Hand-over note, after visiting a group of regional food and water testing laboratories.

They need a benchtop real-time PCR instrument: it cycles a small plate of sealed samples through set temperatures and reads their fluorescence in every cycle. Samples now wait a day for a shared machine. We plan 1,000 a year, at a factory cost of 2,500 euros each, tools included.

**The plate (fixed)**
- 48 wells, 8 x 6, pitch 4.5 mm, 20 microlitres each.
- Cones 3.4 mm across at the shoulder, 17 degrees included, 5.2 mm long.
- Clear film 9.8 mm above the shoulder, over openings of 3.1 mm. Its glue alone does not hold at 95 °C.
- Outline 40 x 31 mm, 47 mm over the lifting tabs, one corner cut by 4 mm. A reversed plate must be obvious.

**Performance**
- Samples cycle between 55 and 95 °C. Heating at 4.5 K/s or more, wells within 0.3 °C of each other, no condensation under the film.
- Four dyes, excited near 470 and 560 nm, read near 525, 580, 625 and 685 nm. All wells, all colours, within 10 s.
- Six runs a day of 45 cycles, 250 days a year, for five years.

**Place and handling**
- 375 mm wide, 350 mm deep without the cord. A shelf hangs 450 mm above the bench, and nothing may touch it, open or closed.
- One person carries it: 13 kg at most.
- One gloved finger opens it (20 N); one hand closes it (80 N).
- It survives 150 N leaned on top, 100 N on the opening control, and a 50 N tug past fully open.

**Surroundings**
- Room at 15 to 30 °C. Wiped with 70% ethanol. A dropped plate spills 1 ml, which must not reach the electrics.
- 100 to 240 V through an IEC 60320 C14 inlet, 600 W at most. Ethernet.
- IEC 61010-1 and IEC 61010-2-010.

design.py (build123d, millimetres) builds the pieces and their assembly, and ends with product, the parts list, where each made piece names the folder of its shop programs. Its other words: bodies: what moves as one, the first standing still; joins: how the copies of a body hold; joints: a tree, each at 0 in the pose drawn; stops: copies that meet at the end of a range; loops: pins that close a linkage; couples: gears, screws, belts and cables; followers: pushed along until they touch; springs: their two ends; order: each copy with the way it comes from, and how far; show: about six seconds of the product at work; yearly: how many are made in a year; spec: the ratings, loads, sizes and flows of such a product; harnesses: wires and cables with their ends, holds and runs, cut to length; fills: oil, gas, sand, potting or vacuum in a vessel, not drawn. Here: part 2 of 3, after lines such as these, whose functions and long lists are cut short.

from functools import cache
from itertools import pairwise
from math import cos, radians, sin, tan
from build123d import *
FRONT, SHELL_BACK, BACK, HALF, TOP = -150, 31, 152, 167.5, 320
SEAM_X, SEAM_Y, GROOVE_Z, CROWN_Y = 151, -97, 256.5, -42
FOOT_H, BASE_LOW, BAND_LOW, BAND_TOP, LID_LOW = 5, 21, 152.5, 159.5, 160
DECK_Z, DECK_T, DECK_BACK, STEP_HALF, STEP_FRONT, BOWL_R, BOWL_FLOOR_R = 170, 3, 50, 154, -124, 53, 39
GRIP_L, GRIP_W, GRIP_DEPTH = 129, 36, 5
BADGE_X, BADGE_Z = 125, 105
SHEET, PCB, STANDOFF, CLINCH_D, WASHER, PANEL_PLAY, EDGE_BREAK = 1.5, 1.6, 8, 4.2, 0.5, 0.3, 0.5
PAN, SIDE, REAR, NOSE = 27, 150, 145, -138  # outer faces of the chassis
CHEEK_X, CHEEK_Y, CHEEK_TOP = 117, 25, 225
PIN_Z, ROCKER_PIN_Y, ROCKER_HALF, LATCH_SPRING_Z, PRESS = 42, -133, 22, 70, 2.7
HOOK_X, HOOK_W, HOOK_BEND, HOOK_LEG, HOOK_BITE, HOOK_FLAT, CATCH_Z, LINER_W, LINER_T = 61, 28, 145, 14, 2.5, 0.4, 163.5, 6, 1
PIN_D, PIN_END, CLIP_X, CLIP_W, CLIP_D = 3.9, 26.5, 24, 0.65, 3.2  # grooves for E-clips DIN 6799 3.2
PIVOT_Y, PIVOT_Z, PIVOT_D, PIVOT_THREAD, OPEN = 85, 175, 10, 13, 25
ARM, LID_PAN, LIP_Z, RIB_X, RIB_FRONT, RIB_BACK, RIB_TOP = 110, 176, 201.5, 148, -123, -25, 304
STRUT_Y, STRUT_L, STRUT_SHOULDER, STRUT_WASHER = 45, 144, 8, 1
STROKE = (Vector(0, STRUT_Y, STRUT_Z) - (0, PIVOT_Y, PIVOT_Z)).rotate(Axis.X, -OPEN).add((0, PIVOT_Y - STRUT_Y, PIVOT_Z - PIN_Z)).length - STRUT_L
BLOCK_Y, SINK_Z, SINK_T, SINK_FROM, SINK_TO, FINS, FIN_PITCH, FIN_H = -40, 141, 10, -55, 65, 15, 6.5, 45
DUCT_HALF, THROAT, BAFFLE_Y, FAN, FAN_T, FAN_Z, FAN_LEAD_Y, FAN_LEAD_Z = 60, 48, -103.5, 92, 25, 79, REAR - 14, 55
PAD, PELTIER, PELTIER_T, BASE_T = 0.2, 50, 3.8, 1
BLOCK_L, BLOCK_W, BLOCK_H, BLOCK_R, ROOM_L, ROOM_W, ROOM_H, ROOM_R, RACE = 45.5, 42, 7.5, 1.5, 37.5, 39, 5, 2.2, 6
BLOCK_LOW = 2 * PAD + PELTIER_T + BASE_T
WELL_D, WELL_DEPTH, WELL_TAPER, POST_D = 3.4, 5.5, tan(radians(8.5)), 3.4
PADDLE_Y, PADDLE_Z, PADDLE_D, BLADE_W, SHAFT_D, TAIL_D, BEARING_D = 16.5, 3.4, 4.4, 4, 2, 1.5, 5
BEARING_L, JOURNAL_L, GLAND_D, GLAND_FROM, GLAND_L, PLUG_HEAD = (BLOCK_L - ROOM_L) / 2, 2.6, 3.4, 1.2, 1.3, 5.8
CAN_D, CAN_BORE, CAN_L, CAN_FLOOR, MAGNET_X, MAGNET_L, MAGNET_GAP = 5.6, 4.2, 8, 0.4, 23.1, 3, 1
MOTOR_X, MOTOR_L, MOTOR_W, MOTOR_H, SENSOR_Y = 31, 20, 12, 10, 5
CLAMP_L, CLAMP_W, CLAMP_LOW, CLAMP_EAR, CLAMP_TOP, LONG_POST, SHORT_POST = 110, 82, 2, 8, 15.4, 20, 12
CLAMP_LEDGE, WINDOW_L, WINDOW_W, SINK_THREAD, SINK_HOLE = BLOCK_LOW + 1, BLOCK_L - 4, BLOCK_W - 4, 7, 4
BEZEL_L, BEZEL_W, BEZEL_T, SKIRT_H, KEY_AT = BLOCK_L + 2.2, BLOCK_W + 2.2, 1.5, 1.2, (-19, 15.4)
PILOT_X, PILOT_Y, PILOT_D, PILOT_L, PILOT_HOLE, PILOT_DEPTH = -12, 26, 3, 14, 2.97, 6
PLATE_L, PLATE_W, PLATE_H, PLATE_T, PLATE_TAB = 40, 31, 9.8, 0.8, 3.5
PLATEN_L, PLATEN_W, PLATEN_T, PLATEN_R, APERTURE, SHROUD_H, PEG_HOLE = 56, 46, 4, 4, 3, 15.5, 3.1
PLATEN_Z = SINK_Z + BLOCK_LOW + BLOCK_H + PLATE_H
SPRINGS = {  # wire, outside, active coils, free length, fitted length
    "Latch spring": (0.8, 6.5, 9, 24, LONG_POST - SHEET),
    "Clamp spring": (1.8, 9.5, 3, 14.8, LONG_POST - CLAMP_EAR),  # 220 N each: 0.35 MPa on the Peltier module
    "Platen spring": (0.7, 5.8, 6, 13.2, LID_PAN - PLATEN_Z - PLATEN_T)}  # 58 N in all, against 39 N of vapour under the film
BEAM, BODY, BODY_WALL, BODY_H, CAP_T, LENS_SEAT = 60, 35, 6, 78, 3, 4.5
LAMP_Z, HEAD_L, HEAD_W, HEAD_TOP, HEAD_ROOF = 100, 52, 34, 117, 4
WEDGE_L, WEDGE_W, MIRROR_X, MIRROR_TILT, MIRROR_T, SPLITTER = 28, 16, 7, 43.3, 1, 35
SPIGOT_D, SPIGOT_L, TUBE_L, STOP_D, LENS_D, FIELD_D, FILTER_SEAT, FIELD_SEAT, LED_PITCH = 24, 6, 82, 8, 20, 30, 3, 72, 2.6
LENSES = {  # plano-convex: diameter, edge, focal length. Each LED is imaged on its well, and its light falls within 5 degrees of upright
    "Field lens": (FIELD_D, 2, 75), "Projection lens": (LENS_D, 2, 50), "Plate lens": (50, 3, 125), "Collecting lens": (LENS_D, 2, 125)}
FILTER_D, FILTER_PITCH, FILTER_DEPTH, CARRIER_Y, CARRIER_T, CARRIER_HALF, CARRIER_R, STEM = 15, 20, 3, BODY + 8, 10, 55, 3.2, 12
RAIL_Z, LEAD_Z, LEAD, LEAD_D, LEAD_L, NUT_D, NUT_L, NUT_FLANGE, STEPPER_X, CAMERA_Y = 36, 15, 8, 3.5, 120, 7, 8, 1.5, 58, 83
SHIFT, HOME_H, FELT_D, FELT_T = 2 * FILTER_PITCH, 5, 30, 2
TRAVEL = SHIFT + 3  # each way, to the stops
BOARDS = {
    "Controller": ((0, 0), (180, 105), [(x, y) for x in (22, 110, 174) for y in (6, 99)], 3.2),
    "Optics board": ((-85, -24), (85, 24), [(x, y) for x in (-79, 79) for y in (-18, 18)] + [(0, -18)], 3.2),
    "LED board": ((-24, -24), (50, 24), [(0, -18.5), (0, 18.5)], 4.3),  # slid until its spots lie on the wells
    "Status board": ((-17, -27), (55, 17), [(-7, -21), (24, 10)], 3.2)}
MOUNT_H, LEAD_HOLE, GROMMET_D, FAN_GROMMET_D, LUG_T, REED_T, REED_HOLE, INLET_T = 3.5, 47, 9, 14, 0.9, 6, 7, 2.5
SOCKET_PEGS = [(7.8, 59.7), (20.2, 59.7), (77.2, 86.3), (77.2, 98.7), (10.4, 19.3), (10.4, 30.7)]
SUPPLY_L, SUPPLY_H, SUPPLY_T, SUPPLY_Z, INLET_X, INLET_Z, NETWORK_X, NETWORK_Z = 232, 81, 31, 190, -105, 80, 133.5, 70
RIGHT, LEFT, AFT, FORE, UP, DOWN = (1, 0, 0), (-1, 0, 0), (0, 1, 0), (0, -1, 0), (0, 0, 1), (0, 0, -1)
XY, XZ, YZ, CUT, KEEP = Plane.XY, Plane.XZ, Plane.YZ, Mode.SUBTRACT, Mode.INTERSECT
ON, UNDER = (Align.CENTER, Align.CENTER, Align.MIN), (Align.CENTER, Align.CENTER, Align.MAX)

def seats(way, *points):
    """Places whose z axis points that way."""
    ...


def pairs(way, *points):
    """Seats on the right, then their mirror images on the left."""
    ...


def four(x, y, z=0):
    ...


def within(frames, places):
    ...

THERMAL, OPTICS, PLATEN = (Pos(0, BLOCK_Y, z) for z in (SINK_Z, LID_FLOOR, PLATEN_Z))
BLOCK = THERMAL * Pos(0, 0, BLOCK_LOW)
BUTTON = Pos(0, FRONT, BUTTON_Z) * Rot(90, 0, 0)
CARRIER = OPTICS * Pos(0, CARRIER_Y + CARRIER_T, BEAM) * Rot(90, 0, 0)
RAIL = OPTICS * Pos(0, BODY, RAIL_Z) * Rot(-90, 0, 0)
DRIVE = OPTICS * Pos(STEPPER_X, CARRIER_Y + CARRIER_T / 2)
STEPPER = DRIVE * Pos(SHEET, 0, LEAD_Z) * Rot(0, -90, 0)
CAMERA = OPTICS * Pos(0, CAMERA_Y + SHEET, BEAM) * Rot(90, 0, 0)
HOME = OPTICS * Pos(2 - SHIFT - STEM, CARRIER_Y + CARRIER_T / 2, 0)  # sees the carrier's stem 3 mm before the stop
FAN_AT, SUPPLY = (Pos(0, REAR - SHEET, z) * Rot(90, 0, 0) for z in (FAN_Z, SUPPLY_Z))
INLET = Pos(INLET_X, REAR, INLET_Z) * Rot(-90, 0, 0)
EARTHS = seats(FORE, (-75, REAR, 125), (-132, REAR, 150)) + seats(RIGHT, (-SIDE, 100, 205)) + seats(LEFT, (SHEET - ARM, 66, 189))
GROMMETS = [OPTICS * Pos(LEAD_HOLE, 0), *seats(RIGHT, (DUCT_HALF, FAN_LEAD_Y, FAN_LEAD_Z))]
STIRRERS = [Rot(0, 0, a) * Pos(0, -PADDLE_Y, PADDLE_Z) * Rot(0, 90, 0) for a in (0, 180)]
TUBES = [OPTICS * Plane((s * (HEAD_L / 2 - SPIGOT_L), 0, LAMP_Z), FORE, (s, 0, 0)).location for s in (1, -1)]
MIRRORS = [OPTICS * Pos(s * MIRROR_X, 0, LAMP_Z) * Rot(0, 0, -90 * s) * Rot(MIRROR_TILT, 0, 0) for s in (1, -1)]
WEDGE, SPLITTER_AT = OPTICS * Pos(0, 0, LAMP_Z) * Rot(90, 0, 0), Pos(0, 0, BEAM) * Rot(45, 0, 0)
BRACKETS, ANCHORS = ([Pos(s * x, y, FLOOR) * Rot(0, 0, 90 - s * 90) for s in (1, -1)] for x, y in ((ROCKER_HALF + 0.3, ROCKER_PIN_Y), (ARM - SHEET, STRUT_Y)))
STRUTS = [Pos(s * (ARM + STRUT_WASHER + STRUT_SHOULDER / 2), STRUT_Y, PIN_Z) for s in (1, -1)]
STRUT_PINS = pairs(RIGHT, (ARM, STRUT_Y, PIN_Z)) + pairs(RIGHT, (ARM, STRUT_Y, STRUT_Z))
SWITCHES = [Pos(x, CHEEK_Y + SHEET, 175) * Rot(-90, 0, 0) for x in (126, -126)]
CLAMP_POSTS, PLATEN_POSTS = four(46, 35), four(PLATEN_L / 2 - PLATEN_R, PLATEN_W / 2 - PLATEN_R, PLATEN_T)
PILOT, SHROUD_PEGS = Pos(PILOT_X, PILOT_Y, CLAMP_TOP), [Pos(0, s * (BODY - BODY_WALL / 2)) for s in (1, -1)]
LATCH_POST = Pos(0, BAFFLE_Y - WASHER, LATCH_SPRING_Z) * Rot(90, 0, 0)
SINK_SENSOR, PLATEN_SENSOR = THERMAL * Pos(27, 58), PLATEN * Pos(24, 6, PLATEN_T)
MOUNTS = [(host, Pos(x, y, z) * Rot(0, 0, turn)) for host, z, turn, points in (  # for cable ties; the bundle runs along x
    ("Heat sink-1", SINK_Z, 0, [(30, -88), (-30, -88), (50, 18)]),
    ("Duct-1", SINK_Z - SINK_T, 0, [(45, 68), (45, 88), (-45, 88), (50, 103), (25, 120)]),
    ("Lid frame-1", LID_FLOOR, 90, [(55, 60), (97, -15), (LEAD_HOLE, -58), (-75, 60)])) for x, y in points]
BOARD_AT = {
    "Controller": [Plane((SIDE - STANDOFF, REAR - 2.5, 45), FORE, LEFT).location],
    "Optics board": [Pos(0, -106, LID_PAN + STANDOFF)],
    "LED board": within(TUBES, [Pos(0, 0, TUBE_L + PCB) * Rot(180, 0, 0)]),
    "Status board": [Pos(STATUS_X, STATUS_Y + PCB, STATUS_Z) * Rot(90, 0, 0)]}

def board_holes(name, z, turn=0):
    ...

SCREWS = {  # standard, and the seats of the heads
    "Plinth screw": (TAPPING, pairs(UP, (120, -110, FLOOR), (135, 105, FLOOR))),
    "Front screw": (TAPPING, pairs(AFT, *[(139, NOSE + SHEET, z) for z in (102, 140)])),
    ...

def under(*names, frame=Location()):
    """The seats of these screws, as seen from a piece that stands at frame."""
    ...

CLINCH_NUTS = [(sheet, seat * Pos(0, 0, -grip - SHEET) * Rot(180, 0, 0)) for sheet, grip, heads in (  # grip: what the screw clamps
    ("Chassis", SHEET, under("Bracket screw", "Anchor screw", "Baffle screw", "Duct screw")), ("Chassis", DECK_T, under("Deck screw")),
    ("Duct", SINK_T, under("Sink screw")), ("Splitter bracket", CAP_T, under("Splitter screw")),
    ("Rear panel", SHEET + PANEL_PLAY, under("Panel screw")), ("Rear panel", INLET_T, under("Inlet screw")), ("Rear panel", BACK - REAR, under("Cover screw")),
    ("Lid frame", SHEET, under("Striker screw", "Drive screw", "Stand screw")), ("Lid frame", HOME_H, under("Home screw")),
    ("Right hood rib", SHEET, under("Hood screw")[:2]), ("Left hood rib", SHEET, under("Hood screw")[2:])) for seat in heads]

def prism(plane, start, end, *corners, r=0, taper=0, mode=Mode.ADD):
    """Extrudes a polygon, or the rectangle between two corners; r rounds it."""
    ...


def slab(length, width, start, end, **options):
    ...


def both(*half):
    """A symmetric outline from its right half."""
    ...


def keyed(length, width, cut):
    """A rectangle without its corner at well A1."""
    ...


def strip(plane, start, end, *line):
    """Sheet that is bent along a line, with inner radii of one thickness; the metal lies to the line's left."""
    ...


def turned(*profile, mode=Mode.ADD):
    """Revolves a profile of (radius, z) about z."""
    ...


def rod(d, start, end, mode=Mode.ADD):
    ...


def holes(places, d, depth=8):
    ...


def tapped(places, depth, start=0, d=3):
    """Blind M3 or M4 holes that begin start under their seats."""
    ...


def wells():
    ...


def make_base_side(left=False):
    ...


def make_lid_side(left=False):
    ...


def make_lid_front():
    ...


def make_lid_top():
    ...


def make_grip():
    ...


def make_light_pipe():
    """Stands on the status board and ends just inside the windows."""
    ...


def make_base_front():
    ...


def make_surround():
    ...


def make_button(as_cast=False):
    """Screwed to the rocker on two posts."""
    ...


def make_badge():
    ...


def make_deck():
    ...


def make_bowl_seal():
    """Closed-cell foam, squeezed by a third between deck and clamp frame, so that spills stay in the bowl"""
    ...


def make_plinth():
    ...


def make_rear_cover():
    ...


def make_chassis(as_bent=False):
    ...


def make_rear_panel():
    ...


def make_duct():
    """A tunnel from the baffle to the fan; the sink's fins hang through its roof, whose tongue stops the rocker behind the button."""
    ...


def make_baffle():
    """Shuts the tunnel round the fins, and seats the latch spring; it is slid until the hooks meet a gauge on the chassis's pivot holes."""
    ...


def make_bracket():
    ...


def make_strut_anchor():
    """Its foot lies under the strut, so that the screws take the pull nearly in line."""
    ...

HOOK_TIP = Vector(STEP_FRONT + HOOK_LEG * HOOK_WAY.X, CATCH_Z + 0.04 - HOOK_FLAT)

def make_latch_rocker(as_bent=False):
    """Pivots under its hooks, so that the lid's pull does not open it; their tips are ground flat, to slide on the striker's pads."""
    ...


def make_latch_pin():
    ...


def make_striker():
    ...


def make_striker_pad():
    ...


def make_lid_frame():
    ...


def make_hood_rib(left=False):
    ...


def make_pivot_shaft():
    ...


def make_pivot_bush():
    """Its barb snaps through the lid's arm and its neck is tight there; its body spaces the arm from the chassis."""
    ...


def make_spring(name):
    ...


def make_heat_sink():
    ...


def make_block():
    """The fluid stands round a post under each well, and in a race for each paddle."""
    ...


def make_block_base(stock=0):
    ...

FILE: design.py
def make_bezel():
    """Bedded in silicone, it seals the block to the clamp frame, takes the frame's load to the block's walls and keeps the heat from the frame."""
    with BuildPart() as bezel:
        slab(BEZEL_L, BEZEL_W, -SKIRT_H, BEZEL_T, r=BLOCK_R + 1)
        slab(BLOCK_L + 0.2, BLOCK_W + 0.2, -SKIRT_H, 0, r=BLOCK_R, mode=CUT)
        prism(XY, 0, BEZEL_T, *keyed(WINDOW_L, WINDOW_W, 7), r=1.6, mode=CUT)
        for s in (1, -1):  # tabs that hold the end bearings in
            prism(XY, -SKIRT_H, -6, (s * (BLOCK_L / 2 + 0.1), s * (PADDLE_Y - 2.5)), (s * BEZEL_L / 2, s * (PADDLE_Y + 2.5)), taper=0.6)
        with Locations((*KEY_AT, BEZEL_T)):  # a plate that is turned round stands on this post
            Cone(1.5, 1.3, 6, align=ON)
    return bezel.part


COLLAR, JOURNAL_R, CAN_JOURNAL_R, TAIL_R = ROOM_L / 2 - 0.25, (SHAFT_D - 0.05) / 2, (CAN_BORE - 0.08) / 2, (TAIL_D - 0.05) / 2
DRIVEN_END = [(TAIL_R, ROOM_L / 2 + CAN_L - CAN_FLOOR - 0.05), (TAIL_R, MAGNET_X - 0.2), (CAN_JOURNAL_R, MAGNET_X - 0.2), (CAN_JOURNAL_R, COLLAR)]
BLIND_END = [(JOURNAL_R - 0.3, -COLLAR - 2.6), (JOURNAL_R, -COLLAR - 2.2), (JOURNAL_R, -COLLAR)]


def make_paddle(stock=0):
    """The magnets draw its tail against the floor of the drive bearing. stock: what the moulding has more on its journals."""
    with BuildPart() as paddle:
        rod(SHAFT_D + 0.4, -COLLAR, COLLAR)
        slab(BLADE_W, 1.4, -COLLAR, COLLAR)
        rod(PADDLE_D, COLLAR - 2, COLLAR)
        rod(PADDLE_D, -COLLAR, 2 - COLLAR)
        for end in (DRIVEN_END, BLIND_END):
            turned((0, end[0][1]), *[(r + stock, z) for r, z in end], (0, end[-1][1]))
    return paddle.part


CAN_OUTSIDE = [(BEARING_D / 2 - 0.04, 0), (BEARING_D / 2 - 0.04, BEARING_L), (CAN_D / 2, BEARING_L), (CAN_D / 2, CAN_L)]
PLUG_OUTSIDE = [(BEARING_D / 2 - 0.2, 0), (BEARING_D / 2 - 0.02, 0.3), (BEARING_D / 2 - 0.02, BEARING_L - 0.4), (PLUG_HEAD / 2 - 0.02, BEARING_L)]


def make_drive_bearing():
    """A closed can: two magnets pass 1.3 N mm through its floor, so that no shaft leaves the oil."""
    with BuildPart() as can:
        turned(*CAN_OUTSIDE, (0, CAN_L), (0, 0))
        rod(CAN_BORE, 0, CAN_L - CAN_FLOOR, CUT)
    return can.part


def make_end_bearing():
    """Plugs the filling hole; its O-ring stands still, squeezed by a fifth."""
    with BuildPart() as plug:
        turned(*PLUG_OUTSIDE, (0, BEARING_L), (0, 0))
        with Locations((0, 0, GLAND_FROM)):
            add(ring(GLAND_D, BEARING_D, GLAND_L), mode=CUT)
        rod(SHAFT_D, 0, JOURNAL_L, CUT)
    return plug.part


CLAMP_ROOMS = [  # open from below: opposite corners and ceiling
    ((-PELTIER / 2 - 0.5, -PELTIER / 2 - 0.5), (PELTIER / 2 + 0.5, PELTIER / 2 + 0.5), CLAMP_LEDGE),
    ((-BEZEL_L / 2 - 0.1, -BEZEL_W / 2 - 0.1), (BEZEL_L / 2 + 0.1, BEZEL_W / 2 + 0.1), BLOCK_LOW + BLOCK_H + BEZEL_T),
    *[((x - 2.5, 15), (x + 2.5, CLAMP_W / 2 + 4), CLAMP_LEDGE) for x in (18, -18)],
    ((-8, 15), (8, 27), CLAMP_TOP - 2.5), ((-2.5, 15), (2.5, CLAMP_W / 2 + 4), BLOCK_LOW + PADDLE_Z + 1.5),
    ((18, SENSOR_Y - 2.5), (CLAMP_L / 2 + 4, SENSOR_Y + 2.5), BLOCK_LOW + PADDLE_Z + 2.5),
    *[((s * a, s * (-PADDLE_Y - half)), (s * b, s * (half - PADDLE_Y)), BLOCK_LOW + PADDLE_Z + rise) for s in (1, -1) for a, b, half, rise in (
        (18, CLAMP_L / 2 + 4, 3.6, 3.6), (MOTOR_X - 0.05, MOTOR_X + MOTOR_L + 0.8, MOTOR_W / 2 + 0.3, MOTOR_H / 2))]]
SPRING_SEATS = [((s * 39, t * 28), (s * (CLAMP_L / 2 + 5), t * (CLAMP_W / 2 + 5))) for s in (1, -1) for t in (1, -1)]
A1_MARK = (-18, 24)


def make_clamp_frame():
    """Of metal, as a plastic would creep under the springs; the lip round its window presses on the bezel, which centres the block."""
    with BuildPart() as clamp:
        slab(CLAMP_L, CLAMP_W, CLAMP_LOW, CLAMP_TOP, r=4)
        slab(WINDOW_L, WINDOW_W, CLAMP_LOW, CLAMP_TOP, r=1.6, mode=CUT)
        for a, b, ceiling in CLAMP_ROOMS:
            prism(XY, CLAMP_LOW, ceiling, a, b, r=1.6, mode=CUT)
        for a, b in SPRING_SEATS:
            prism(XY, CLAMP_EAR, CLAMP_TOP, a, b, r=4.5, mode=CUT)
        holes([PILOT], PILOT_HOLE, PILOT_DEPTH)
        holes([PILOT], PILOT_D - 0.3, PILOT_DEPTH + 1)
        holes([Pos(*A1_MARK, CLAMP_TOP)], 3, 0.5)
        holes(within([Pos(0, 0, CLAMP_EAR)], CLAMP_POSTS), 5.2)
    return clamp.part


def make_motor_pad():
    with BuildPart() as foam:
        slab(MOTOR_L - 4, MOTOR_W - 2, 0, 5, r=1)
    return foam.part


# Platen and optics
def make_platen():
    with BuildPart() as platen:
        slab(PLATEN_L, PLATEN_W, 0, PLATEN_T, r=PLATEN_R)
        with wells():
            rod(APERTURE, 0, PLATEN_T, CUT)
        holes(PLATEN_POSTS, 3)
    return platen.part


def shroud_body(inset=0):
    with BuildPart() as body:
        slab(PLATEN_L + 8 - 2 * inset, PLATEN_W + 8 - 2 * inset, 0, -SHROUD_H, r=10 - inset, taper=1)
    return body.part


def shroud_notches():
    with BuildPart() as notches:
        prism(YZ, 0, PLATEN_L, (-2, -SHROUD_H), (9, -SHROUD_H), (8.3, -4), (-1.3, -4))  # for the platen's leads
        fork = both((PILOT_D, -SHROUD_H), (PILOT_D / 2 + 0.18, 2 - SHROUD_H), (PILOT_D / 2, 5.5 - SHROUD_H))
        prism(XZ, 0, BODY, *[(PILOT_X + x, z) for x, z in fork])  # on the pilot pin, it draws the lid sideways onto the wells before the platen lands
    return notches.part


def make_shroud():
    """Reaches below the dropped platen, to keep fingers off its edges; it hangs from z = 0."""
    with BuildPart() as shroud:
        add(shroud_body())
        slab(PLATEN_L + 10, 2 * BODY + 4, 0, -2, r=9)
        add(shroud_body(2), mode=CUT)
        add(shroud_notches(), mode=CUT)
        with Locations(*SHROUD_PEGS):
            rod(PEG_HOLE - 0.1, 0, SHEET - 0.2)
        holes(under("Shroud screw", frame=OPTICS * Pos(0, 0, -SHEET)), 3.4)
    return shroud.part


def make_light_seal():
    """Foam, squeezed by a third on the deck round the bowl."""
    return ring(2 * BOWL_R + 8, 2 * BOWL_R + 26, 9)


def make_optical_body():
    with BuildPart() as body:
        slab(2 * BODY, 2 * BODY, 0, BODY_H)
        slab(2 * (BODY - BODY_WALL), 2 * (BODY - BODY_WALL), 0, BODY_H, mode=CUT)
        holes(seats(AFT, (0, BODY, BEAM)), LENS_D, LENS_SEAT)
        holes(seats(AFT, (0, BODY, BEAM)), LENS_D - 2)
        tapped(under("Shroud screw", frame=OPTICS), 8, SHEET + 2)
        tapped(under("Cap screw", frame=OPTICS), 8, CAP_T)
        holes(under("Rail screw", frame=OPTICS), 2, 10)
    return body.part


def make_optics_cap():
    with BuildPart() as cap:
        slab(2 * BODY + 4, 2 * BODY + 4, 0, CAP_T, r=3)
        slab(WEDGE_L + 2, WEDGE_W + 2, 0, CAP_T, r=3, mode=CUT)
        holes(under("Cap screw", "Head screw", "Splitter screw", frame=OPTICS * Pos(0, 0, BODY_H)), 3.4)
    return cap.part


def make_splitter_bracket():
    """The splitter under its window passes the lamps' light down, and turns the light from the wells toward the camera."""
    low, rise = BODY_H - SHEET, BEAM + MIRROR_T / cos(radians(45))
    with BuildPart() as bracket:
        strip(YZ, -SPLITTER / 2 - 2, SPLITTER / 2 + 2, (-15, rise - 15), (low - rise, low), (BODY - BODY_WALL - 0.5, low))
        with Locations(SPLITTER_AT):
            slab(SPLITTER - 5, SPLITTER - 7, 0, 3, r=2, mode=CUT)
        holes(under("Splitter screw", frame=OPTICS), CLINCH_D)
    return bracket.part


HEAD_POCKET = WEDGE_L + 9, WEDGE_W + 0.05


def make_lamp_head():
    """One bore holds both lens tubes in line; the pocket's walls keep the wedge square to it."""
    with BuildPart() as head:
        slab(HEAD_L, HEAD_W, BODY_H + CAP_T, HEAD_TOP, r=2)
        slab(*HEAD_POCKET, BODY_H, HEAD_TOP - HEAD_ROOF, r=4.2, mode=CUT)
        holes(seats(RIGHT, (HEAD_L / 2, 0, LAMP_Z)), SPIGOT_D, HEAD_L)
        holes(under("Tube screw", frame=OPTICS * Pos(0, 0, -1)), 3)
        holes(under("Wedge screw", frame=OPTICS), 3.2)
        tapped(under("Head screw", frame=OPTICS), 8, CAP_T)
    return head.part


WEDGE_RIDGE = MIRROR_T / cos(radians(MIRROR_TILT)) - MIRROR_X * tan(radians(MIRROR_TILT))
WEDGE_OUTLINE = [(0, WEDGE_RIDGE), *both((WEDGE_L / 2, WEDGE_RIDGE + WEDGE_L / 2 * tan(radians(MIRROR_TILT))), (WEDGE_L / 2, HEAD_TOP - HEAD_ROOF - LAMP_Z))]


def make_mirror_wedge():
    with BuildPart() as wedge:
        prism(XY, -WEDGE_W / 2, WEDGE_W / 2, *WEDGE_OUTLINE)
        tapped(under("Wedge screw", frame=WEDGE), 7, HEAD_ROOF)
    return wedge.part


TUBE_OUTSIDE = [(SPIGOT_D / 2 - 0.52, 0), (SPIGOT_D / 2 - 0.02, 0.5), (SPIGOT_D / 2 - 0.02, SPIGOT_L), (17, SPIGOT_L), (17, TUBE_L - 18), (22, TUBE_L - 13), (22, TUBE_L)]
TUBE_INSIDE = [(FIELD_D / 2, TUBE_L), (FIELD_D / 2, FIELD_SEAT), (14, FIELD_SEAT), (14, 45), (LENS_D / 2, 30), (LENS_D / 2, FILTER_SEAT), (STOP_D / 2, FILTER_SEAT), (STOP_D / 2, 0)]


def make_lens_tube():
    with BuildPart() as tube:
        turned(*TUBE_OUTSIDE, *TUBE_INSIDE)
        tapped(under("LED screw", frame=TUBES[0])[:2], 8, PCB)
    return tube.part


FILTERS = [Pos(i * FILTER_PITCH - SHIFT, 0, FILTER_DEPTH) for i in range(4)]  # the fifth place is blind, for dark frames
CARRIER_OUTLINE = both((STEM, LEAD_Z - BEAM - 7), (STEM, -FELT_D / 2), (CARRIER_HALF, -FELT_D / 2), (CARRIER_HALF, FELT_D / 2))
NUT_SEAT = Pos(-STEM, LEAD_Z - BEAM, CARRIER_T / 2) * Rot(0, 90, 0)


def make_filter_carrier():
    with BuildPart() as carrier:
        prism(XY, 0, CARRIER_T, *CARRIER_OUTLINE, r=CARRIER_R)
        with Locations(*FILTERS):
            rod(FILTER_D, -FILTER_DEPTH, 0, CUT)
            rod(FILTER_D - 2, 0, CARRIER_T, CUT)
        with Locations(NUT_SEAT):
            rod(NUT_D, 0, 2 * STEM, CUT)
        holes(under("Carrier screw", frame=CARRIER), 2.4, CARRIER_T)
    return carrier.part


def make_felt(thickness):
    """Wipes on the filter carrier, and keeps stray light from the camera."""
    return ring(LENS_D + 1, FELT_D, thickness)


def make_stepper_bracket():
    """Its holes are wide, so that the motor lines up with the nut before it is tightened."""
    with BuildPart() as bracket:
        strip(XZ, -21, 21, (0, LEAD_Z + 12), (0, 0), (18, 0))
        holes(seats(LEFT, (0, 0, LEAD_Z)), 16)
        holes(under("Stepper screw", frame=DRIVE), 2.8)
        holes(under("Drive screw", frame=DRIVE), 3.4)
    return bracket.part


def make_camera_stand():
    with BuildPart() as stand:
        strip(YZ, -BODY, BODY, (0, BEAM + 22), (0, 0), (21, 0))
        holes(seats(FORE, (0, 0, BEAM)), 31)
        holes(under("Camera screw", "Stand screw", frame=OPTICS * Pos(0, CAMERA_Y)), 3.4)
    return stand.part


def make_board(name):
    a, b, screws, d = BOARDS[name]
    with BuildPart() as board:
        prism(XY, 0, PCB, a, b)
        holes([Pos(x, y, PCB) for x, y in screws], d)
        if name == "Controller":
            holes([Pos(x, y, PCB) for x, y in SOCKET_PEGS], 3)
    return board.part


# Bought parts
def ring(bore, d, length):
    with BuildPart() as part:
        rod(d, 0, length)
        if bore:
            rod(bore, 0, length, CUT)
    return part.part


def unit(length, width, height, bores=(), d=3, depth=6):
    """A plain box that stands on z = 0, with fixing holes from there."""
    with BuildPart() as box:
        slab(length, width, 0, height)
        for bore in bores:
            with Locations(bore):
                rod(d, 0, depth, CUT)
    return box.part


@cache
def make_screw(standard):
    kind, size = standard.split()
    d, length = map(float, size.lstrip("M").split("x"))
    head = {"ISO7380": [(0.95, 0), (0.9, 0.2), (0.4, 0.55)], "ISO4762": [(0.92, 0), (0.92, 1)], "ISO4017": [(0.8, 0), (0.8, 0.67)],
            "TAPPING": [(0.95, 0), (0.95, 0.5), (0.6, 0.83)], "ISO10642": [(1.12, 0)], "ISO4026": [(0.45, 0)]}[kind]
    neck, top = -0.62 * d * (kind == "ISO10642"), head[-1][1] * d
    hexagon, depth, mode = (1.05, top, Mode.ADD) if kind == "ISO4017" else (0.38, 0.35 * d, CUT)
    with BuildPart() as screw:
        turned((0, -length), (d / 2, -length), (d / 2, neck), *[(r * d, z * d) for r, z in head], (0, top))
        with BuildSketch(XY.offset(top)):
            RegularPolygon(hexagon * d, 6)
        extrude(amount=-depth, mode=mode)
    return screw.part


def make_shoulder_screw(d, shoulder, thread):
    """After ISO 7379, with a thread one size under the shoulder; z = 0 is where the shoulder seats."""
    head, height = {4: (7, 3), 5: (9, 4), 6: (10, 4.5)}[d]
    with BuildPart() as screw:
        rod(d - 1, -thread, 0)
        rod(d, 0, shoulder)
        rod(head, shoulder, shoulder + height)
    return screw.part


def make_nut(d):
    flats, height = {3: (5.5, 4), 4: (7, 5), 5: (8, 6.2)}[d]
    with BuildPart() as nut:
        with BuildSketch():
            RegularPolygon(flats / 2, 6, major_radius=False)
            Circle(d / 2, mode=CUT)
        extrude(amount=height)
    return nut.part


def make_clinch_nut():
    with BuildPart() as nut:
        rod(6.3, 0, 1.5)
        rod(CLINCH_D, -0.9, 0)
        rod(3, -0.9, 1.5, CUT)
    return nut.part


def make_grommet(hole):
    with BuildPart() as grommet:
        rod(hole + 3, -SHEET - 1.5, 1.5)
        rod(hole - 3, -SHEET - 1.5, 1.5, CUT)
        fillet(grommet.edges().filter_by(GeomType.CIRCLE), 1)
        with Locations((0, 0, -SHEET)):
            add(ring(hole, hole + 4, SHEET), mode=CUT)
    return grommet.part


def make_lens(name):
    d, edge, focus = LENSES[name]
    crown_height = d * d / (8 * 0.517 * focus)  # crown glass, n = 1.517
    with BuildPart() as lens:
        with BuildSketch(XZ):
            with BuildLine():
                Polyline((0, edge + crown_height), (0, 0), (d / 2 - 0.05, 0), (d / 2 - 0.05, edge))
                TangentArc((0, edge + crown_height), (d / 2 - 0.05, edge), tangent=(1, 0))
            make_face()
        revolve(axis=Axis.Z)
    return lens.part


def make_strut(cylinder):
    """The piston meets the cylinder's end when the lid is open."""
    mouth, eye = 62, STRUT_L * cylinder
    with BuildPart() as strut:
        if cylinder:
            rod(12, mouth, eye - 20)
            rod(6, eye - 20, eye)
            rod(9, mouth + 8, eye - 24, CUT)
            rod(4.1, mouth, mouth + 8, CUT)
        else:
            rod(4, 0, mouth + 8 + STROKE)
            rod(8.9, mouth + 8 + STROKE, mouth + 14 + STROKE)
        with Locations(Pos(0, 0, eye) * Rot(0, 90, 0)):
            Cylinder(6, STRUT_SHOULDER - 0.4)
            Cylinder(3.05, STRUT_SHOULDER, mode=CUT)
    return strut.part


def make_stirrer_motor():
    with BuildPart() as motor:
        slab(MOTOR_H, MOTOR_W, 0, MOTOR_L, r=3)
        fillet(motor.edges().group_by(Axis.Z)[0], 1.5)
        rod(TAIL_D + 0.05, 0, MOTOR_L - 1, CUT)
    return motor.part


def make_stepper():
    with BuildPart() as motor:  # NEMA 8
        add(Rot(180, 0, 0) * unit(20, 20, 30, four(8, 8), 2, 3.5))
        rod(15, 0, SHEET)
        rod(LEAD_D + 0.05, -20, SHEET, CUT)
    return motor.part


def make_lead_nut():
    with BuildPart() as nut:
        rod(NUT_D + 0.04, 0, NUT_L)
        rod(NUT_D + 2, -NUT_FLANGE, 0)
        rod(LEAD_D, -NUT_FLANGE, NUT_L, CUT)
    return nut.part


def make_rail():
    with BuildPart() as rail:  # size 7 miniature guide, with a stop pin at each end
        slab(2 * TRAVEL + 29, 7, 0, 4.8)
        with GridLocations(2 * TRAVEL + 25, 0, 2, 1):
            rod(2, 4.8, 7)
        for seat in under("Rail screw", frame=RAIL):
            with Locations(seat):
                rod(4.2, 0, 3, CUT)
                rod(2.4, -3, 0, CUT)
    return rail.part


def make_carriage():
    with BuildPart() as carriage:
        slab(23, 17, 1.5, CARRIER_Y - BODY)
        slab(23, 7.06, 0, 4.85, mode=CUT)
        holes(under("Carrier screw", frame=RAIL), 2, CARRIER_T + 3)
    return carriage.part


def make_camera():
    with BuildPart() as camera:
        add(Rot(180, 0, 0) * unit(44, 44, 21, four(17, 17)))
        rod(29, 0, CAMERA_Y + SHEET - CARRIER_Y - CARRIER_T - FELT_T)
    return camera.part


def make_fan():
    with BuildPart() as fan:
        add(unit(FAN, FAN, FAN_T, four(41.25, 41.25), 4.2, FAN_T))
        rod(FAN - 4, 0, FAN_T, CUT)
        rod(34, 0, FAN_T)
        with PolarLocations(30, 4, 45):
            slab(32, 4, 0, 3)
    return fan.part


def make_inlet():
    with BuildPart() as inlet:  # IEC 60320 C14, with fuse drawer and rocker
        slab(48, 58, 0, INLET_T, r=3)
        slab(28, 47.4, -22, 0)
        prism(XY, -14, INLET_T, *both((12.2, -21), (12.2, -9), (7.5, -4.5)), mode=CUT)
        with Locations((-7, -14.7), (7, -14.7), (0, -10.7)):
            slab(2, 4, -14, -2)
        prism(XY, INLET_T, 5, (-9.5, 9), (9.5, 22), r=1)
        holes(under("Inlet screw", frame=INLET), 3.4)
    return inlet.part


def make_heater():
    with BuildPart() as heater:
        slab(40, 44, 0, 0.3)
        with wells():
            rod(APERTURE + 0.2, 0, 0.3, CUT)
    return heater.part


def make_tie_mount():
    with BuildPart() as mount:
        slab(12, 12, 0, 1)
        slab(7, 4, 1, MOUNT_H)
        slab(3.6, 4, 1, MOUNT_H - 1, mode=CUT)
    return mount.part


def make_plate():
    mouth, tip = WELL_D / 2, 0.3 - WELL_DEPTH
    with BuildPart() as plate:
        prism(XY, 1, PLATE_H, *keyed(PLATE_L, PLATE_W, 4), r=2)
        prism(XY, 1, PLATE_H - PLATE_T, *keyed(PLATE_L - 2 * PLATE_T, PLATE_W - 2 * PLATE_T, 3.5), r=1.2, mode=CUT)
        slab(PLATE_L + 2 * PLATE_TAB, 21, PLATE_H - PLATE_T, PLATE_H, r=2)  # tabs to lift it by
        for wall, mode in ((0, Mode.ADD), (0.25, CUT)):
            well = turned((0, tip + wall), (mouth + (tip + wall) * WELL_TAPER - wall, tip + wall), (mouth - wall, 0), (mouth + 0.1 - wall, PLATE_H), (0, PLATE_H), mode=Mode.PRIVATE)
            with wells():
                add(well, mode=mode)
    return plate.part


def copies(piece, places, offset=Location()):
    return [place * offset * piece for place in places]


def screws(name):
    return copies(make_screw(SCREWS[name][0]), SCREWS[name][1])


if __name__ == "__main__":
    stirrers, clamp_posts, platen_posts = within([BLOCK], STIRRERS), within([THERMAL], CLAMP_POSTS), within([PLATEN], PLATEN_POSTS)
    assembly = Compound(children=[
        Location() * make_chassis(),  # Chassis
        Location() * make_plinth(),  # Plinth
        *copies(Solid.make_cone(8.4, 10, FOOT_H, XY.offset(-FOOT_H)), pairs(UP, (122, -132, FOOT_H), (140, 120, FOOT_H))),  # Foot
        Location() * make_base_front(),  # Base front
        Location() * make_base_side(),  # Right base side
        Location() * make_base_side(left=True),  # Left base side
        Location() * make_deck(),  # Deck
        Location() * make_rear_cover(),  # Rear cover
        *copies(make_badge(), [Pos(x, FRONT, BADGE_Z) for x in (BADGE_X, -BADGE_X)], Rot(90, 0, 0)),  # Badge
        BUTTON * make_surround(),  # Surround
        BUTTON * make_button(),  # Button
        Location() * make_latch_rocker(),  # Latch rocker
        Pos(0, ROCKER_PIN_Y, PIN_Z) * Rot(0, 90, 0) * make_latch_pin(),  # Latch pin
        *copies(ring(CLIP_D, 7, 0.6), pairs(RIGHT, (CLIP_X + 0.02, ROCKER_PIN_Y, PIN_Z))),  # Clip
        *copies(make_bracket(), BRACKETS),  # Bracket
        *copies(make_strut_anchor(), ANCHORS),  # Strut anchor
        LATCH_POST * Pos(0, 0, -WASHER) * ring(3.2, 7, WASHER),  # Latch washer
        LATCH_POST * make_spring("Latch spring"),  # Latch spring
        LATCH_POST * make_shoulder_screw(4, LONG_POST, 7),  # Latch post
        LATCH_POST * Rot(180, 0, 0) * Pos(0, 0, WASHER + SHEET) * make_nut(3),  # Latch nut
        Location() * make_baffle(),  # Baffle
        Location() * make_duct(),  # Duct
        THERMAL * make_heat_sink(),  # Heat sink
        *copies(unit(PELTIER, PELTIER, PAD), [THERMAL, THERMAL * Pos(0, 0, PAD + PELTIER_T)]),  # Graphite pad
        THERMAL * Pos(0, 0, PAD) * unit(PELTIER, PELTIER, PELTIER_T),  # Peltier module
        BLOCK * make_block_base(),  # Block base
        BLOCK * make_block(),  # Block
        BLOCK * Pos(0, 0, BLOCK_H) * make_bezel(),  # Bezel
        *copies(make_paddle(), stirrers),  # Paddle
        *copies(make_drive_bearing(), stirrers, Pos(0, 0, ROOM_L / 2)),  # Drive bearing
        *copies(make_end_bearing(), stirrers, Rot(180, 0, 0) * Pos(0, 0, ROOM_L / 2)),  # End bearing
        *copies(Solid.make_torus(2.15, 0.5), stirrers, Pos(0, 0, -ROOM_L / 2 - GLAND_FROM - GLAND_L / 2)),  # Plug seal
        *copies(ring(TAIL_D, 4, MAGNET_L), stirrers, Pos(0, 0, MAGNET_X)),  # Paddle magnet
        *copies(ring(TAIL_D + 0.05, 6, MAGNET_L), stirrers, Pos(0, 0, MAGNET_X + MAGNET_L + MAGNET_GAP)),  # Drive magnet
        *copies(make_stirrer_motor(), stirrers, Pos(0, 0, MOTOR_X)),  # Stirrer motor
        *copies(ring(0, TAIL_D, MOTOR_L + 2.8), stirrers, Pos(0, 0, MOTOR_X - 3.9)),  # Stirrer shaft
        *copies(make_motor_pad(), [THERMAL * Pos(s * (MOTOR_X + MOTOR_L / 2), -s * PADDLE_Y) for s in (1, -1)]),  # Motor pad
        BLOCK * Pos(BLOCK_L / 2 - 2.5, SENSOR_Y, PADDLE_Z) * Rot(0, 90, 0) * ring(0, 1.4, 5),  # Block sensor
        BLOCK * Pos(0, BLOCK_W / 2 + 1.5, 0.8) * unit(12, 3, 5),  # Block cut-out
        SINK_SENSOR * unit(6, 4, 3),  # Sink sensor
        THERMAL * make_clamp_frame(),  # Clamp frame
        THERMAL * PILOT * Pos(0, 0, -PILOT_DEPTH) * ring(0, PILOT_D, PILOT_L),  # Pilot pin
        THERMAL * Pos(0, 0, CLAMP_TOP) * make_bowl_seal(),  # Bowl seal
        *copies(make_spring("Clamp spring"), clamp_posts, Pos(0, 0, CLAMP_EAR)),  # Clamp spring
        *copies(make_shoulder_screw(5, LONG_POST, 6), clamp_posts),  # Clamp post
        *copies(make_board("Controller"), BOARD_AT["Controller"]),  # Controller
        *copies(ring(3, CLINCH_D, STANDOFF), board_holes("Controller", -STANDOFF)),  # Standoff
        Location() * make_rear_panel(),  # Rear panel
        SUPPLY * unit(SUPPLY_L, SUPPLY_H, SUPPLY_T, four(105, 30)),  # Power supply
        FAN_AT * make_fan(),  # Fan
        INLET * make_inlet(),  # Mains inlet
        *copies(ring(0, 4, 10), EARTHS),  # Earth stud
        *[stud * Pos(0, 0, SHEET + lugs * LUG_T) * make_nut(4) for stud, lugs in zip(EARTHS, (1, 2, 2, 1))],  # Earth nut
        *copies(unit(14, 23, REED_T, [Pos(0, REED_HOLE), Pos(0, -REED_HOLE)], 3.2), SWITCHES),  # Lid switch
        *copies(make_nut(3), SWITCHES, Pos(0, -REED_HOLE, REED_T)),  # Switch nut
        Pos(0, PIVOT_Y, PIVOT_Z) * Rot(0, 90, 0) * make_pivot_shaft(),  # Pivot shaft
        *copies(make_strut(cylinder=False), STRUTS),  # Strut rod
        *copies(make_strut(cylinder=True), STRUTS),  # Strut cylinder
        *copies(ring(5.3, 10, STRUT_WASHER), STRUT_PINS),  # Strut washer
        *copies(make_shoulder_screw(6, STRUT_SHOULDER, 9), STRUT_PINS, Pos(0, 0, STRUT_WASHER)),  # Strut pin
        *copies(make_nut(5), STRUT_PINS, Rot(180, 0, 0) * Pos(0, 0, SHEET)),  # Strut nut
        Location() * make_lid_frame(),  # Lid frame
        *copies(make_pivot_bush(), pairs(RIGHT, (ARM, PIVOT_Y, PIVOT_Z))),  # Pivot bush
        *copies(ring(0, 6, 5), pairs(RIGHT, (ARM, CHEEK_Y + 5, 185))),  # Magnet
        Location() * make_striker(),  # Striker
        *copies(make_striker_pad(), pairs(UP, (HOOK_X, HOOK_TIP.X + HOOK_BITE - LINER_W / 2 - 0.1, CATCH_Z - LINER_T))),  # Striker pad
        PLATEN * make_platen(),  # Platen
        PLATEN * Pos(0, 0, PLATEN_T) * make_heater(),  # Platen heater
        PLATEN_SENSOR * unit(5, 3, 2),  # Platen sensor
        *copies(make_spring("Platen spring"), platen_posts),  # Platen spring
        *copies(make_shoulder_screw(4, SHORT_POST, 3.8), platen_posts),  # Platen post
        OPTICS * Pos(0, 0, -SHEET) * make_shroud(),  # Shroud
        OPTICS * Pos(0, 0, -SHEET) * Rot(180, 0, 0) * make_light_seal(),  # Light seal
        OPTICS * make_lens("Plate lens"),  # Plate lens
        OPTICS * make_optical_body(),  # Optical body
        OPTICS * Pos(0, 0, BODY_H) * make_optics_cap(),  # Optics cap
        OPTICS * make_splitter_bracket(),  # Splitter bracket
        OPTICS * SPLITTER_AT * unit(SPLITTER, SPLITTER, MIRROR_T),  # Beam splitter
        OPTICS * make_lamp_head(),  # Lamp head
        WEDGE * make_mirror_wedge(),  # Mirror wedge
        *copies(unit(WEDGE_W - 1, 16, MIRROR_T), MIRRORS),  # Mirror
        *copies(make_lens_tube(), TUBES),  # Lens tube
        *copies(ring(0, LENS_D - 0.1, 2), TUBES, Pos(0, 0, FILTER_SEAT)),  # Excitation filter
        *copies(make_lens("Projection lens"), TUBES, Pos(0, 0, FILTER_SEAT + 2)),  # Projection lens
        *copies(make_lens("Field lens"), TUBES, Pos(0, 0, FIELD_SEAT)),  # Field lens
        *copies(make_board("LED board"), BOARD_AT["LED board"][:1]),  # Green LED board
        *copies(make_board("LED board"), BOARD_AT["LED board"][1:]),  # Blue LED board
        *copies(ring(3.2, 7, WASHER), board_holes("LED board", -WASHER)),  # LED washer
        OPTICS * Pos(0, BODY - LENS_SEAT, BEAM) * Rot(-90, 0, 0) * make_lens("Collecting lens"),  # Collecting lens
        CARRIER * Pos(0, 0, CARRIER_T) * make_felt(CARRIER_Y - BODY),  # Body felt
        CARRIER * Pos(0, 0, -FELT_T) * make_felt(FELT_T),  # Camera felt
        RAIL * make_rail(),  # Guide rail
        RAIL * make_carriage(),  # Guide carriage
        CARRIER * make_filter_carrier(),  # Filter carrier
        *copies(ring(0, FILTER_D - 0.1, 2), within([CARRIER], FILTERS), Pos(0, 0, -2)),  # Emission filter
        CARRIER * NUT_SEAT * make_lead_nut(),  # Lead nut
        DRIVE * make_stepper_bracket(),  # Stepper bracket
        STEPPER * make_stepper(),  # Stepper
        STEPPER * Pos(0, 0, -19.9) * ring(0, LEAD_D, LEAD_L + 20),  # Lead screw
        HOME * unit(12, 8, HOME_H, [Location()], 3.2),  # Home sensor
        OPTICS * Pos(0, CAMERA_Y) * make_camera_stand(),  # Camera stand
        CAMERA * make_camera(),  # Camera
        *copies(make_board("Optics board"), BOARD_AT["Optics board"]),  # Optics board
        *copies(ring(3, CLINCH_D, STANDOFF), board_holes("Optics board", -STANDOFF)),  # Lid standoff
        Location() * make_hood_rib(),  # Right hood rib
        Location() * make_hood_rib(left=True),  # Left hood rib
        Location() * make_lid_front(),  # Lid front
        Location() * make_lid_top(),  # Lid top
        Location() * make_grip(),  # Grip
        Location() * make_lid_side(),  # Right lid side
        Location() * make_lid_side(left=True),  # Left lid side
        *copies(make_light_pipe(), BOARD_AT["Status board"], Pos(0, 0, PCB)),  # Light pipe
        *copies(make_board("Status board"), BOARD_AT["Status board"]),  # Status board
        *copies(make_tie_mount(), [place for _, place in MOUNTS]),  # Tie mount
        GROMMETS[0] * make_grommet(GROMMET_D),  # Lid grommet
        GROMMETS[1] * make_grommet(FAN_GROMMET_D),  # Fan grommet
        *copies(make_clinch_nut(), [place for _, place in CLINCH_NUTS]),  # Clinch nut
        BLOCK * Pos(0, 0, BLOCK_H) * make_plate(),  # PCR plate
        *screws("Plinth screw"),  # Plinth screw
        *screws("Front screw"),  # Front screw
        *screws("Base side screw"),  # Base side screw
        *screws("Bracket screw"),  # Bracket screw
        *screws("Anchor screw"),  # Anchor screw
        *screws("Button screw"),  # Button screw
        *screws("Baffle screw"),  # Baffle screw
        *screws("Duct screw"),  # Duct screw
        *screws("Sink screw"),  # Sink screw
        *screws("Controller screw"),  # Controller screw
        *screws("Panel screw"),  # Panel screw
        *screws("Supply screw"),  # Supply screw
        *screws("Fan screw"),  # Fan screw
        *screws("Inlet screw"),  # Inlet screw
        *screws("Cover screw"),  # Cover screw
        *screws("Deck screw"),  # Deck screw
        *screws("Cheek screw"),  # Cheek screw
        *screws("Pivot screw"),  # Pivot screw
        *screws("Striker screw"),  # Striker screw
        *screws("Shroud screw"),  # Shroud screw
        *screws("Cap screw"),  # Cap screw
        *screws("Head screw"),  # Head screw

        *screws("Splitter screw"),  # Splitter screw
        *screws("Wedge screw"),  # Wedge screw
        *screws("Tube screw"),  # Tube screw
        *screws("LED screw"),  # LED screw
        *screws("Rail screw"),  # Rail screw
        *screws("Carrier screw"),  # Carrier screw
        *screws("Stepper screw"),  # Stepper screw
        *screws("Drive screw"),  # Drive screw
        *screws("Home screw"),  # Home screw
        *screws("Camera screw"),  # Camera screw
        *screws("Stand screw"),  # Stand screw
        *screws("Optics board screw"),  # Optics board screw
        *screws("Status screw"),  # Status screw
        *screws("Lid top screw"),  # Lid top screw
        *screws("Lid front screw"),  # Lid front screw
        *screws("Lid side screw"),  # Lid side screw
        *screws("Hood screw"),  # Hood screw
    ])


# Names and steps for the product's description
COUNTS = {name: len(places) for name, (_, places) in SCREWS.items()} | {"Standoff": 6, "Lid standoff": 5}
COUNTS |= dict.fromkeys(["Foot", "Clamp spring", "Clamp post", "Platen spring", "Platen post", "Emission filter", "LED washer"], 4)
COUNTS |= dict.fromkeys(["Badge", "Clip", "Bracket", "Strut anchor", "Motor pad", "Lid switch", "Switch nut", "Pivot bush", "Magnet", "Mirror", "Lens tube",
                         "Excitation filter", "Projection lens", "Field lens", "Striker pad", "Drive bearing"], 2)


def each(names):
    """Copies from a list such as "Foot, Bracket-1, @group"; a bare name stands for all its copies."""
    return [copy for name in names.split(", ") for copy in ([name] if name[-1].isdigit() or name[0] == "@" else [f"{name}-{i + 1}" for i in range(COUNTS.get(name, 1))])]


def half(name, k):
    """The copies on the right (1) or on the left (2)."""
    return ", ".join(each(name)[(k - 1) * COUNTS[name] // 2:k * COUNTS[name] // 2])


def mounts(piece):
    return ", ".join(f"Tie mount-{i + 1}" for i, (host, _) in enumerate(MOUNTS) if host.startswith(piece))


def put(way, *names, travel=40):
    """A step for each of names, all from the same way."""
    return [{"put": each(name), "from": way, "travel": travel} for name in names]


def group(name, first, *steps):
    return {"group": name, "steps": [{"put": each(first)}, *steps]}


def nuts(*sheets):
    return {f"Clinch nut-{i + 1}": tuple(round(v) for v in place.z_axis.direction) for i, (sheet, place) in enumerate(CLINCH_NUTS) if sheet in sheets}


def clinch(sheet):
    """A step for each side from which a sheet's nuts are pressed in."""
    return [{"put": [nut for nut, side in nuts(sheet).items() if side == way], "from": way, "travel": 5} for way in sorted(set(nuts(sheet).values()))]


def made(material, finish, names):
    return {name: {"folder": name.lower().replace(" ", "_"), "material": material, "finish": finish} for name in names.split(", ")}


def bought(name, grams, finish="black plastic", **more):
    return {"bought": name, "grams": grams, "finish": finish, **more}


def thread(d, start, end, male=False, places=(Location(),)):
    pitch = {2: 0.4, 3: 0.5, LEAD_D: 1, 4: 0.7, 5: 0.8}[d]
    return [{"male": male, "d": d, "pitch": pitch, "from": (p * Pos(0, 0, start)).position, "to": (p * Pos(0, 0, end)).position} for p in places]


def joined(how, host, names):
    return [[copy, host, how] for copy in each(names)]


def joint(name, kind, on, moves, at, axis, **more):
    return {"name": name, "type": kind, "on": on, "moves": moves, "at": at, "axis": axis, **more}


def sprung(copy, seat, a, b):
    return {"copy": copy, "from": [a, seat.position], "to": [b, (seat * Pos(0, 0, SPRINGS[copy[:-2]][4])).position]}


def act(name, moves, grip, at, by, *curve):
    return {"act": name, "joint": moves, "from": curve[0][0], "to": curve[-1][0], "grip": grip, "at": at, "hold": "Chassis-1", "by": by, "curve": curve, "source": "worked"}


GRIP_FLOOR, PLATE_EDGE = (0, SEAM_Y, TOP - GRIP_DEPTH), (PLATE_L / 2 + PLATE_TAB - 1, BLOCK_Y - 7, PLATEN_Z - PLATE_T)
LID_SPRINGS = [*each("Strut rod-1, Strut rod-2, Platen spring"), each("Light seal, Deck"), "gas pressure"]
SIDES = [(1, RIGHT, LEFT), (2, LEFT, RIGHT)]  # copy, outward, inward
GLASS = {"finish": "clear", "material": "glass"}
STRUT = "gas spring 70 N, rod 4, stroke 50, damped, with eyes"
STIRRER = "DC motor 5 V 1 W 6000 rpm, 12 x 10 x 20"
STEPPER_UNIT = "unipolar stepper motor NEMA 8, 5 V 0.3 A, with lead screw 3.5 x 120, lead 8"
GUIDE = "miniature linear guide size 7 x 115 with end stops"

# Wiring
PLUGS = {  # nets from pin 1 on
    "Supply": "+24V GND", "Peltier": "TEC_A TEC_B", "Stirrers": "+5V STIR1 +5V STIR2", "Sensors": "T_BLOCK GND T_SINK GND +5V ARMED",
    "Right switch": "+5V LID_MID", "Left switch": "LID_MID LID", "Fan": "+24VF FAN -", "Link": "+24VF GND +5V GND DOWN UP LID",
    "Lamps": "+5V GND DATA CLOCK LOAD", "Stepper": "A1 +5V A2 B1 +5V B2", "Home": "+5V GND HOME", "Platen": "+24VF HEATER T_PLATEN GND"}
COLOURS = {"GND": "black", "+5V": "red", "+24V": "orange", "+24VF": "orange", "L": "brown", "N": "blue", "PE": "green-yellow", "TEC_A": "red", "TEC_B": "black"}
TERMINALS, INLET_BACK, AXIS_Z = SUPPLY_Z - SUPPLY_H / 2, REAR - 22, SINK_Z + BLOCK_LOW + PADDLE_Z
IN_REAR, IN_BASE, IN_LID, LID_ON, REAR_ON = "Supply screw-1", "Sink screw-1", "Stand screw-1", "Strut nut-2", "Panel screw-3"  # steps after which wires are laid


def socket(board, ref, **more):
    return {"board": f"{board}-1", "ref": ref, **more}


def lead(copy, at, out, row=AFT, by="lead", **more):
    return {"on": each(copy)[0], "by": by, "at": at, "out": out, "row": row, **more}


def lug(k, layer, out, **more):
    stud = EARTHS[k - 1]
    return lead(f"Earth stud-{k}", (stud * Pos(0, 0, SHEET + layer * LUG_T)).position, out, stud.z_axis.direction, "ring M4", **more)


def tie(k, bundle, **more):
    place = MOUNTS[k - 1][1]
    return {"tie": f"Tie mount-{k}", "at": (place * Pos(0, 0, MOUNT_H + bundle / 2 + 0.2)).position, "along": place.x_axis.direction, **more}


def harness(name, after, nets, size, amps, runs, holds=None, **ends):
    """Wires go from the pins of the first end to the other ends, which share them out in turn."""
    first, *others = ends
    nets = nets.replace(" -", "").split()
    n = len(nets) // len(others)
    colour = lambda i: COLOURS.get(nets[i], ("white", "yellow", "violet", "grey", "green", "blue", "brown")[i])
    wires = [[net, f"{first}.{i + 1}", f"{others[i // n]}.{i % n + 1}", f"{size} {colour(i)}", amps] for i, net in enumerate(nets)]
    return {"name": name, "after": after, "ends": ends, "holds": holds or {}, "runs": runs, "wires": wires}


HARNESSES = [
    harness("Mains", IN_REAR, "L N", "0.75 mm2", 5, [["inlet", 65, "supply"]],
            inlet=lead("Mains inlet", (INLET_X, INLET_BACK, INLET_Z + 15), FORE, RIGHT, "spade 4.8", pitch=10),
            supply=lead("Power supply", (INLET_X + 6, 120, TERMINALS), DOWN, RIGHT, "ferrule", pitch=7.5)),
    harness("Earth", IN_REAR, "PE", "0.75 mm2", 0, [["inlet", 85, "stud"]],
            inlet=lead("Mains inlet", (INLET_X, INLET_BACK, INLET_Z - 15), FORE, RIGHT, "spade 4.8"),
            stud=lug(1, 0, DOWN)),
    harness("Supply earth", IN_REAR, "PE", "0.75 mm2", 0, [["stud", 50, "supply"]],
            stud=lug(2, 0, DOWN), supply=lead("Power supply", (INLET_X - 6, 120, TERMINALS), DOWN, RIGHT, "ferrule")),
    harness("Chassis earth", IN_REAR, "PE", "0.75 mm2", 0, [["panel", 65, "chassis"]], panel=lug(2, 1, UP), chassis=lug(3, 0, AFT, after=REAR_ON)),
    harness("Lid earth", IN_LID, "PE", "0.75 mm2 flex", 0, [["lid", 80, "chassis"]], lid=lug(4, 0, UP), chassis=lug(3, 1, UP, after=REAR_ON)),
    harness("Supply", IN_BASE, PLUGS["Supply"], "AWG14 PTFE", 15, [["plug", 70, "supply"]],
            plug=socket("Controller", "J1"), supply=lead("Power supply", (85, 133, TERMINALS), DOWN, RIGHT, "ferrule", pitch=7.5)),
    harness("Fan", IN_BASE, PLUGS["Fan"], "AWG26", 0.2, [["plug", 135, GROMMETS[1].position, "fan"]],  # the fan's own lead; its plug passes the grommet as the rear unit goes on
            plug=socket("Controller", "J7"), fan=lead("Fan", (FAN / 2, FAN_LEAD_Y, FAN_LEAD_Z), RIGHT)),
    harness("Peltier", IN_BASE, PLUGS["Peltier"], "AWG14 PTFE", 13, [["plug", 70, "roof"], ["roof", 100, (18, 20, SINK_Z + 2), "right"], ["roof", 125, (-18, 20, SINK_Z + 2), "left"]],
            {"roof": tie(4, 4.2)}, plug=socket("Controller", "J2"),
            **{end: lead("Peltier module", (x, BLOCK_Y + PELTIER / 2, SINK_Z + 2), AFT, RIGHT) for end, x in (("right", 18), ("left", -18))}),
    harness("Sensors", IN_BASE, PLUGS["Sensors"], "AWG28 PTFE", 0.02,
            [["plug", 42, "fork"], ["fork", 88, "block"], ["fork", 55, "seat"], ["seat", 21, "sink"], ["seat", 75, (10, 10, AXIS_Z), "cutout"]],
            {"fork": {"at": (95, -5, SINK_Z), "along": RIGHT}, "seat": tie(3, 2)}, plug=socket("Controller", "J4"),
            block=lead("Block sensor", (BLOCK_L / 2 + 2.5, BLOCK_Y + SENSOR_Y, AXIS_Z), RIGHT),
            sink=lead("Sink sensor", (SINK_SENSOR * Pos(3, 0, 2)).position, RIGHT),
            cutout=lead("Block cut-out", (0, BLOCK_Y + BLOCK_W / 2 + 3, AXIS_Z), AFT, RIGHT)),
    harness("Stirrers", IN_BASE, PLUGS["Stirrers"], "AWG28 PTFE", 0.2, [["plug", 60, "fork"], ["fork", 45, "right"], ["fork", 75, "near", 60, "far", 105, (-68, -55, AXIS_Z), "left"]],
            {"fork": {"at": (90, -55, SINK_Z), "along": RIGHT}, "near": tie(1, 1.4), "far": tie(2, 1.4)}, plug=socket("Controller", "J3"),
            **{end: lead(f"Stirrer motor-{k}", (BLOCK * STIRRERS[k - 1] * Pos(0, 0, MOTOR_X + MOTOR_L)).position, out) for end, (k, out, _) in zip(("right", "left"), SIDES)}),
    harness("Right switch", IN_BASE, PLUGS["Right switch"], "AWG26", 0.01, [["plug", 50, "reed"]],
            plug=socket("Controller", "J5"), reed=lead("Lid switch-1", (SWITCHES[0] * Pos(0, 11.5, 3)).position, DOWN, RIGHT)),
    harness("Left switch", IN_BASE, PLUGS["Left switch"], "AWG26", 0.01, [["plug", 95, "near", 90, "far", 130, (-100, 26, SINK_Z), "reed"]], {"near": tie(5, 1.7), "far": tie(6, 1.7)},
            plug=socket("Controller", "J6"), reed=lead("Lid switch-2", (SWITCHES[1] * Pos(0, 11.5, 3)).position, DOWN, RIGHT)),
    harness("Link", IN_LID, PLUGS["Link"], "AWG24 flex", 0.9, [["plug", 90, "roof"], {"via": ["roof", 95, (45, PIVOT_Y + 16, PIVOT_Z), "edge"], "cover": "braid"}, ["edge", 95, "floor", 115, "lid"]],
            {"roof": tie(7, 5, after=LID_ON), "edge": tie(9, 5), "floor": tie(10, 4.5)}, plug=socket("Controller", "J8", after=LID_ON), lid=socket("Optics board", "J1")),
    harness("Camera", IN_LID, "", "", 0, [["plug", 125, (75, 112, 115), "roof", 165, (-70, PIVOT_Y + 16, PIVOT_Z), "edge", 100, (-75, 35, 210), "camera"]],
            {"roof": tie(8, 3, after=LID_ON), "edge": tie(12, 3)}, plug=socket("Controller", "J9", after=LID_ON), camera=lead("Camera", (CAMERA * Pos(-22, 0, -11)).position, LEFT, UP, "micro USB"))
    | {"cables": [{"kind": "USB cable", "d": 3, "from": "plug", "to": "camera", "amps": 0.3}]},
    *[harness(board, IN_LID, PLUGS["Lamps"].replace("LOAD", board.split()[0].upper() + ">LOAD"), "AWG26", 0.15, [["plug", length, "lamps"]],
              plug=socket("Optics board", ref, keyed="coloured housings"), lamps=socket(board, "J1"))
      for board, ref, length in (("Green LED board", "J2", 150), ("Blue LED board", "J3", 100), ("Status board", "J4", 110))],
    harness("Stepper", IN_LID, PLUGS["Stepper"], "AWG26", 0.3, [["plug", 105, "motor"]],
            plug=socket("Optics board", "J5"), motor=lead("Stepper", (STEPPER * Pos(0, -10, -20)).position, FORE, RIGHT)),
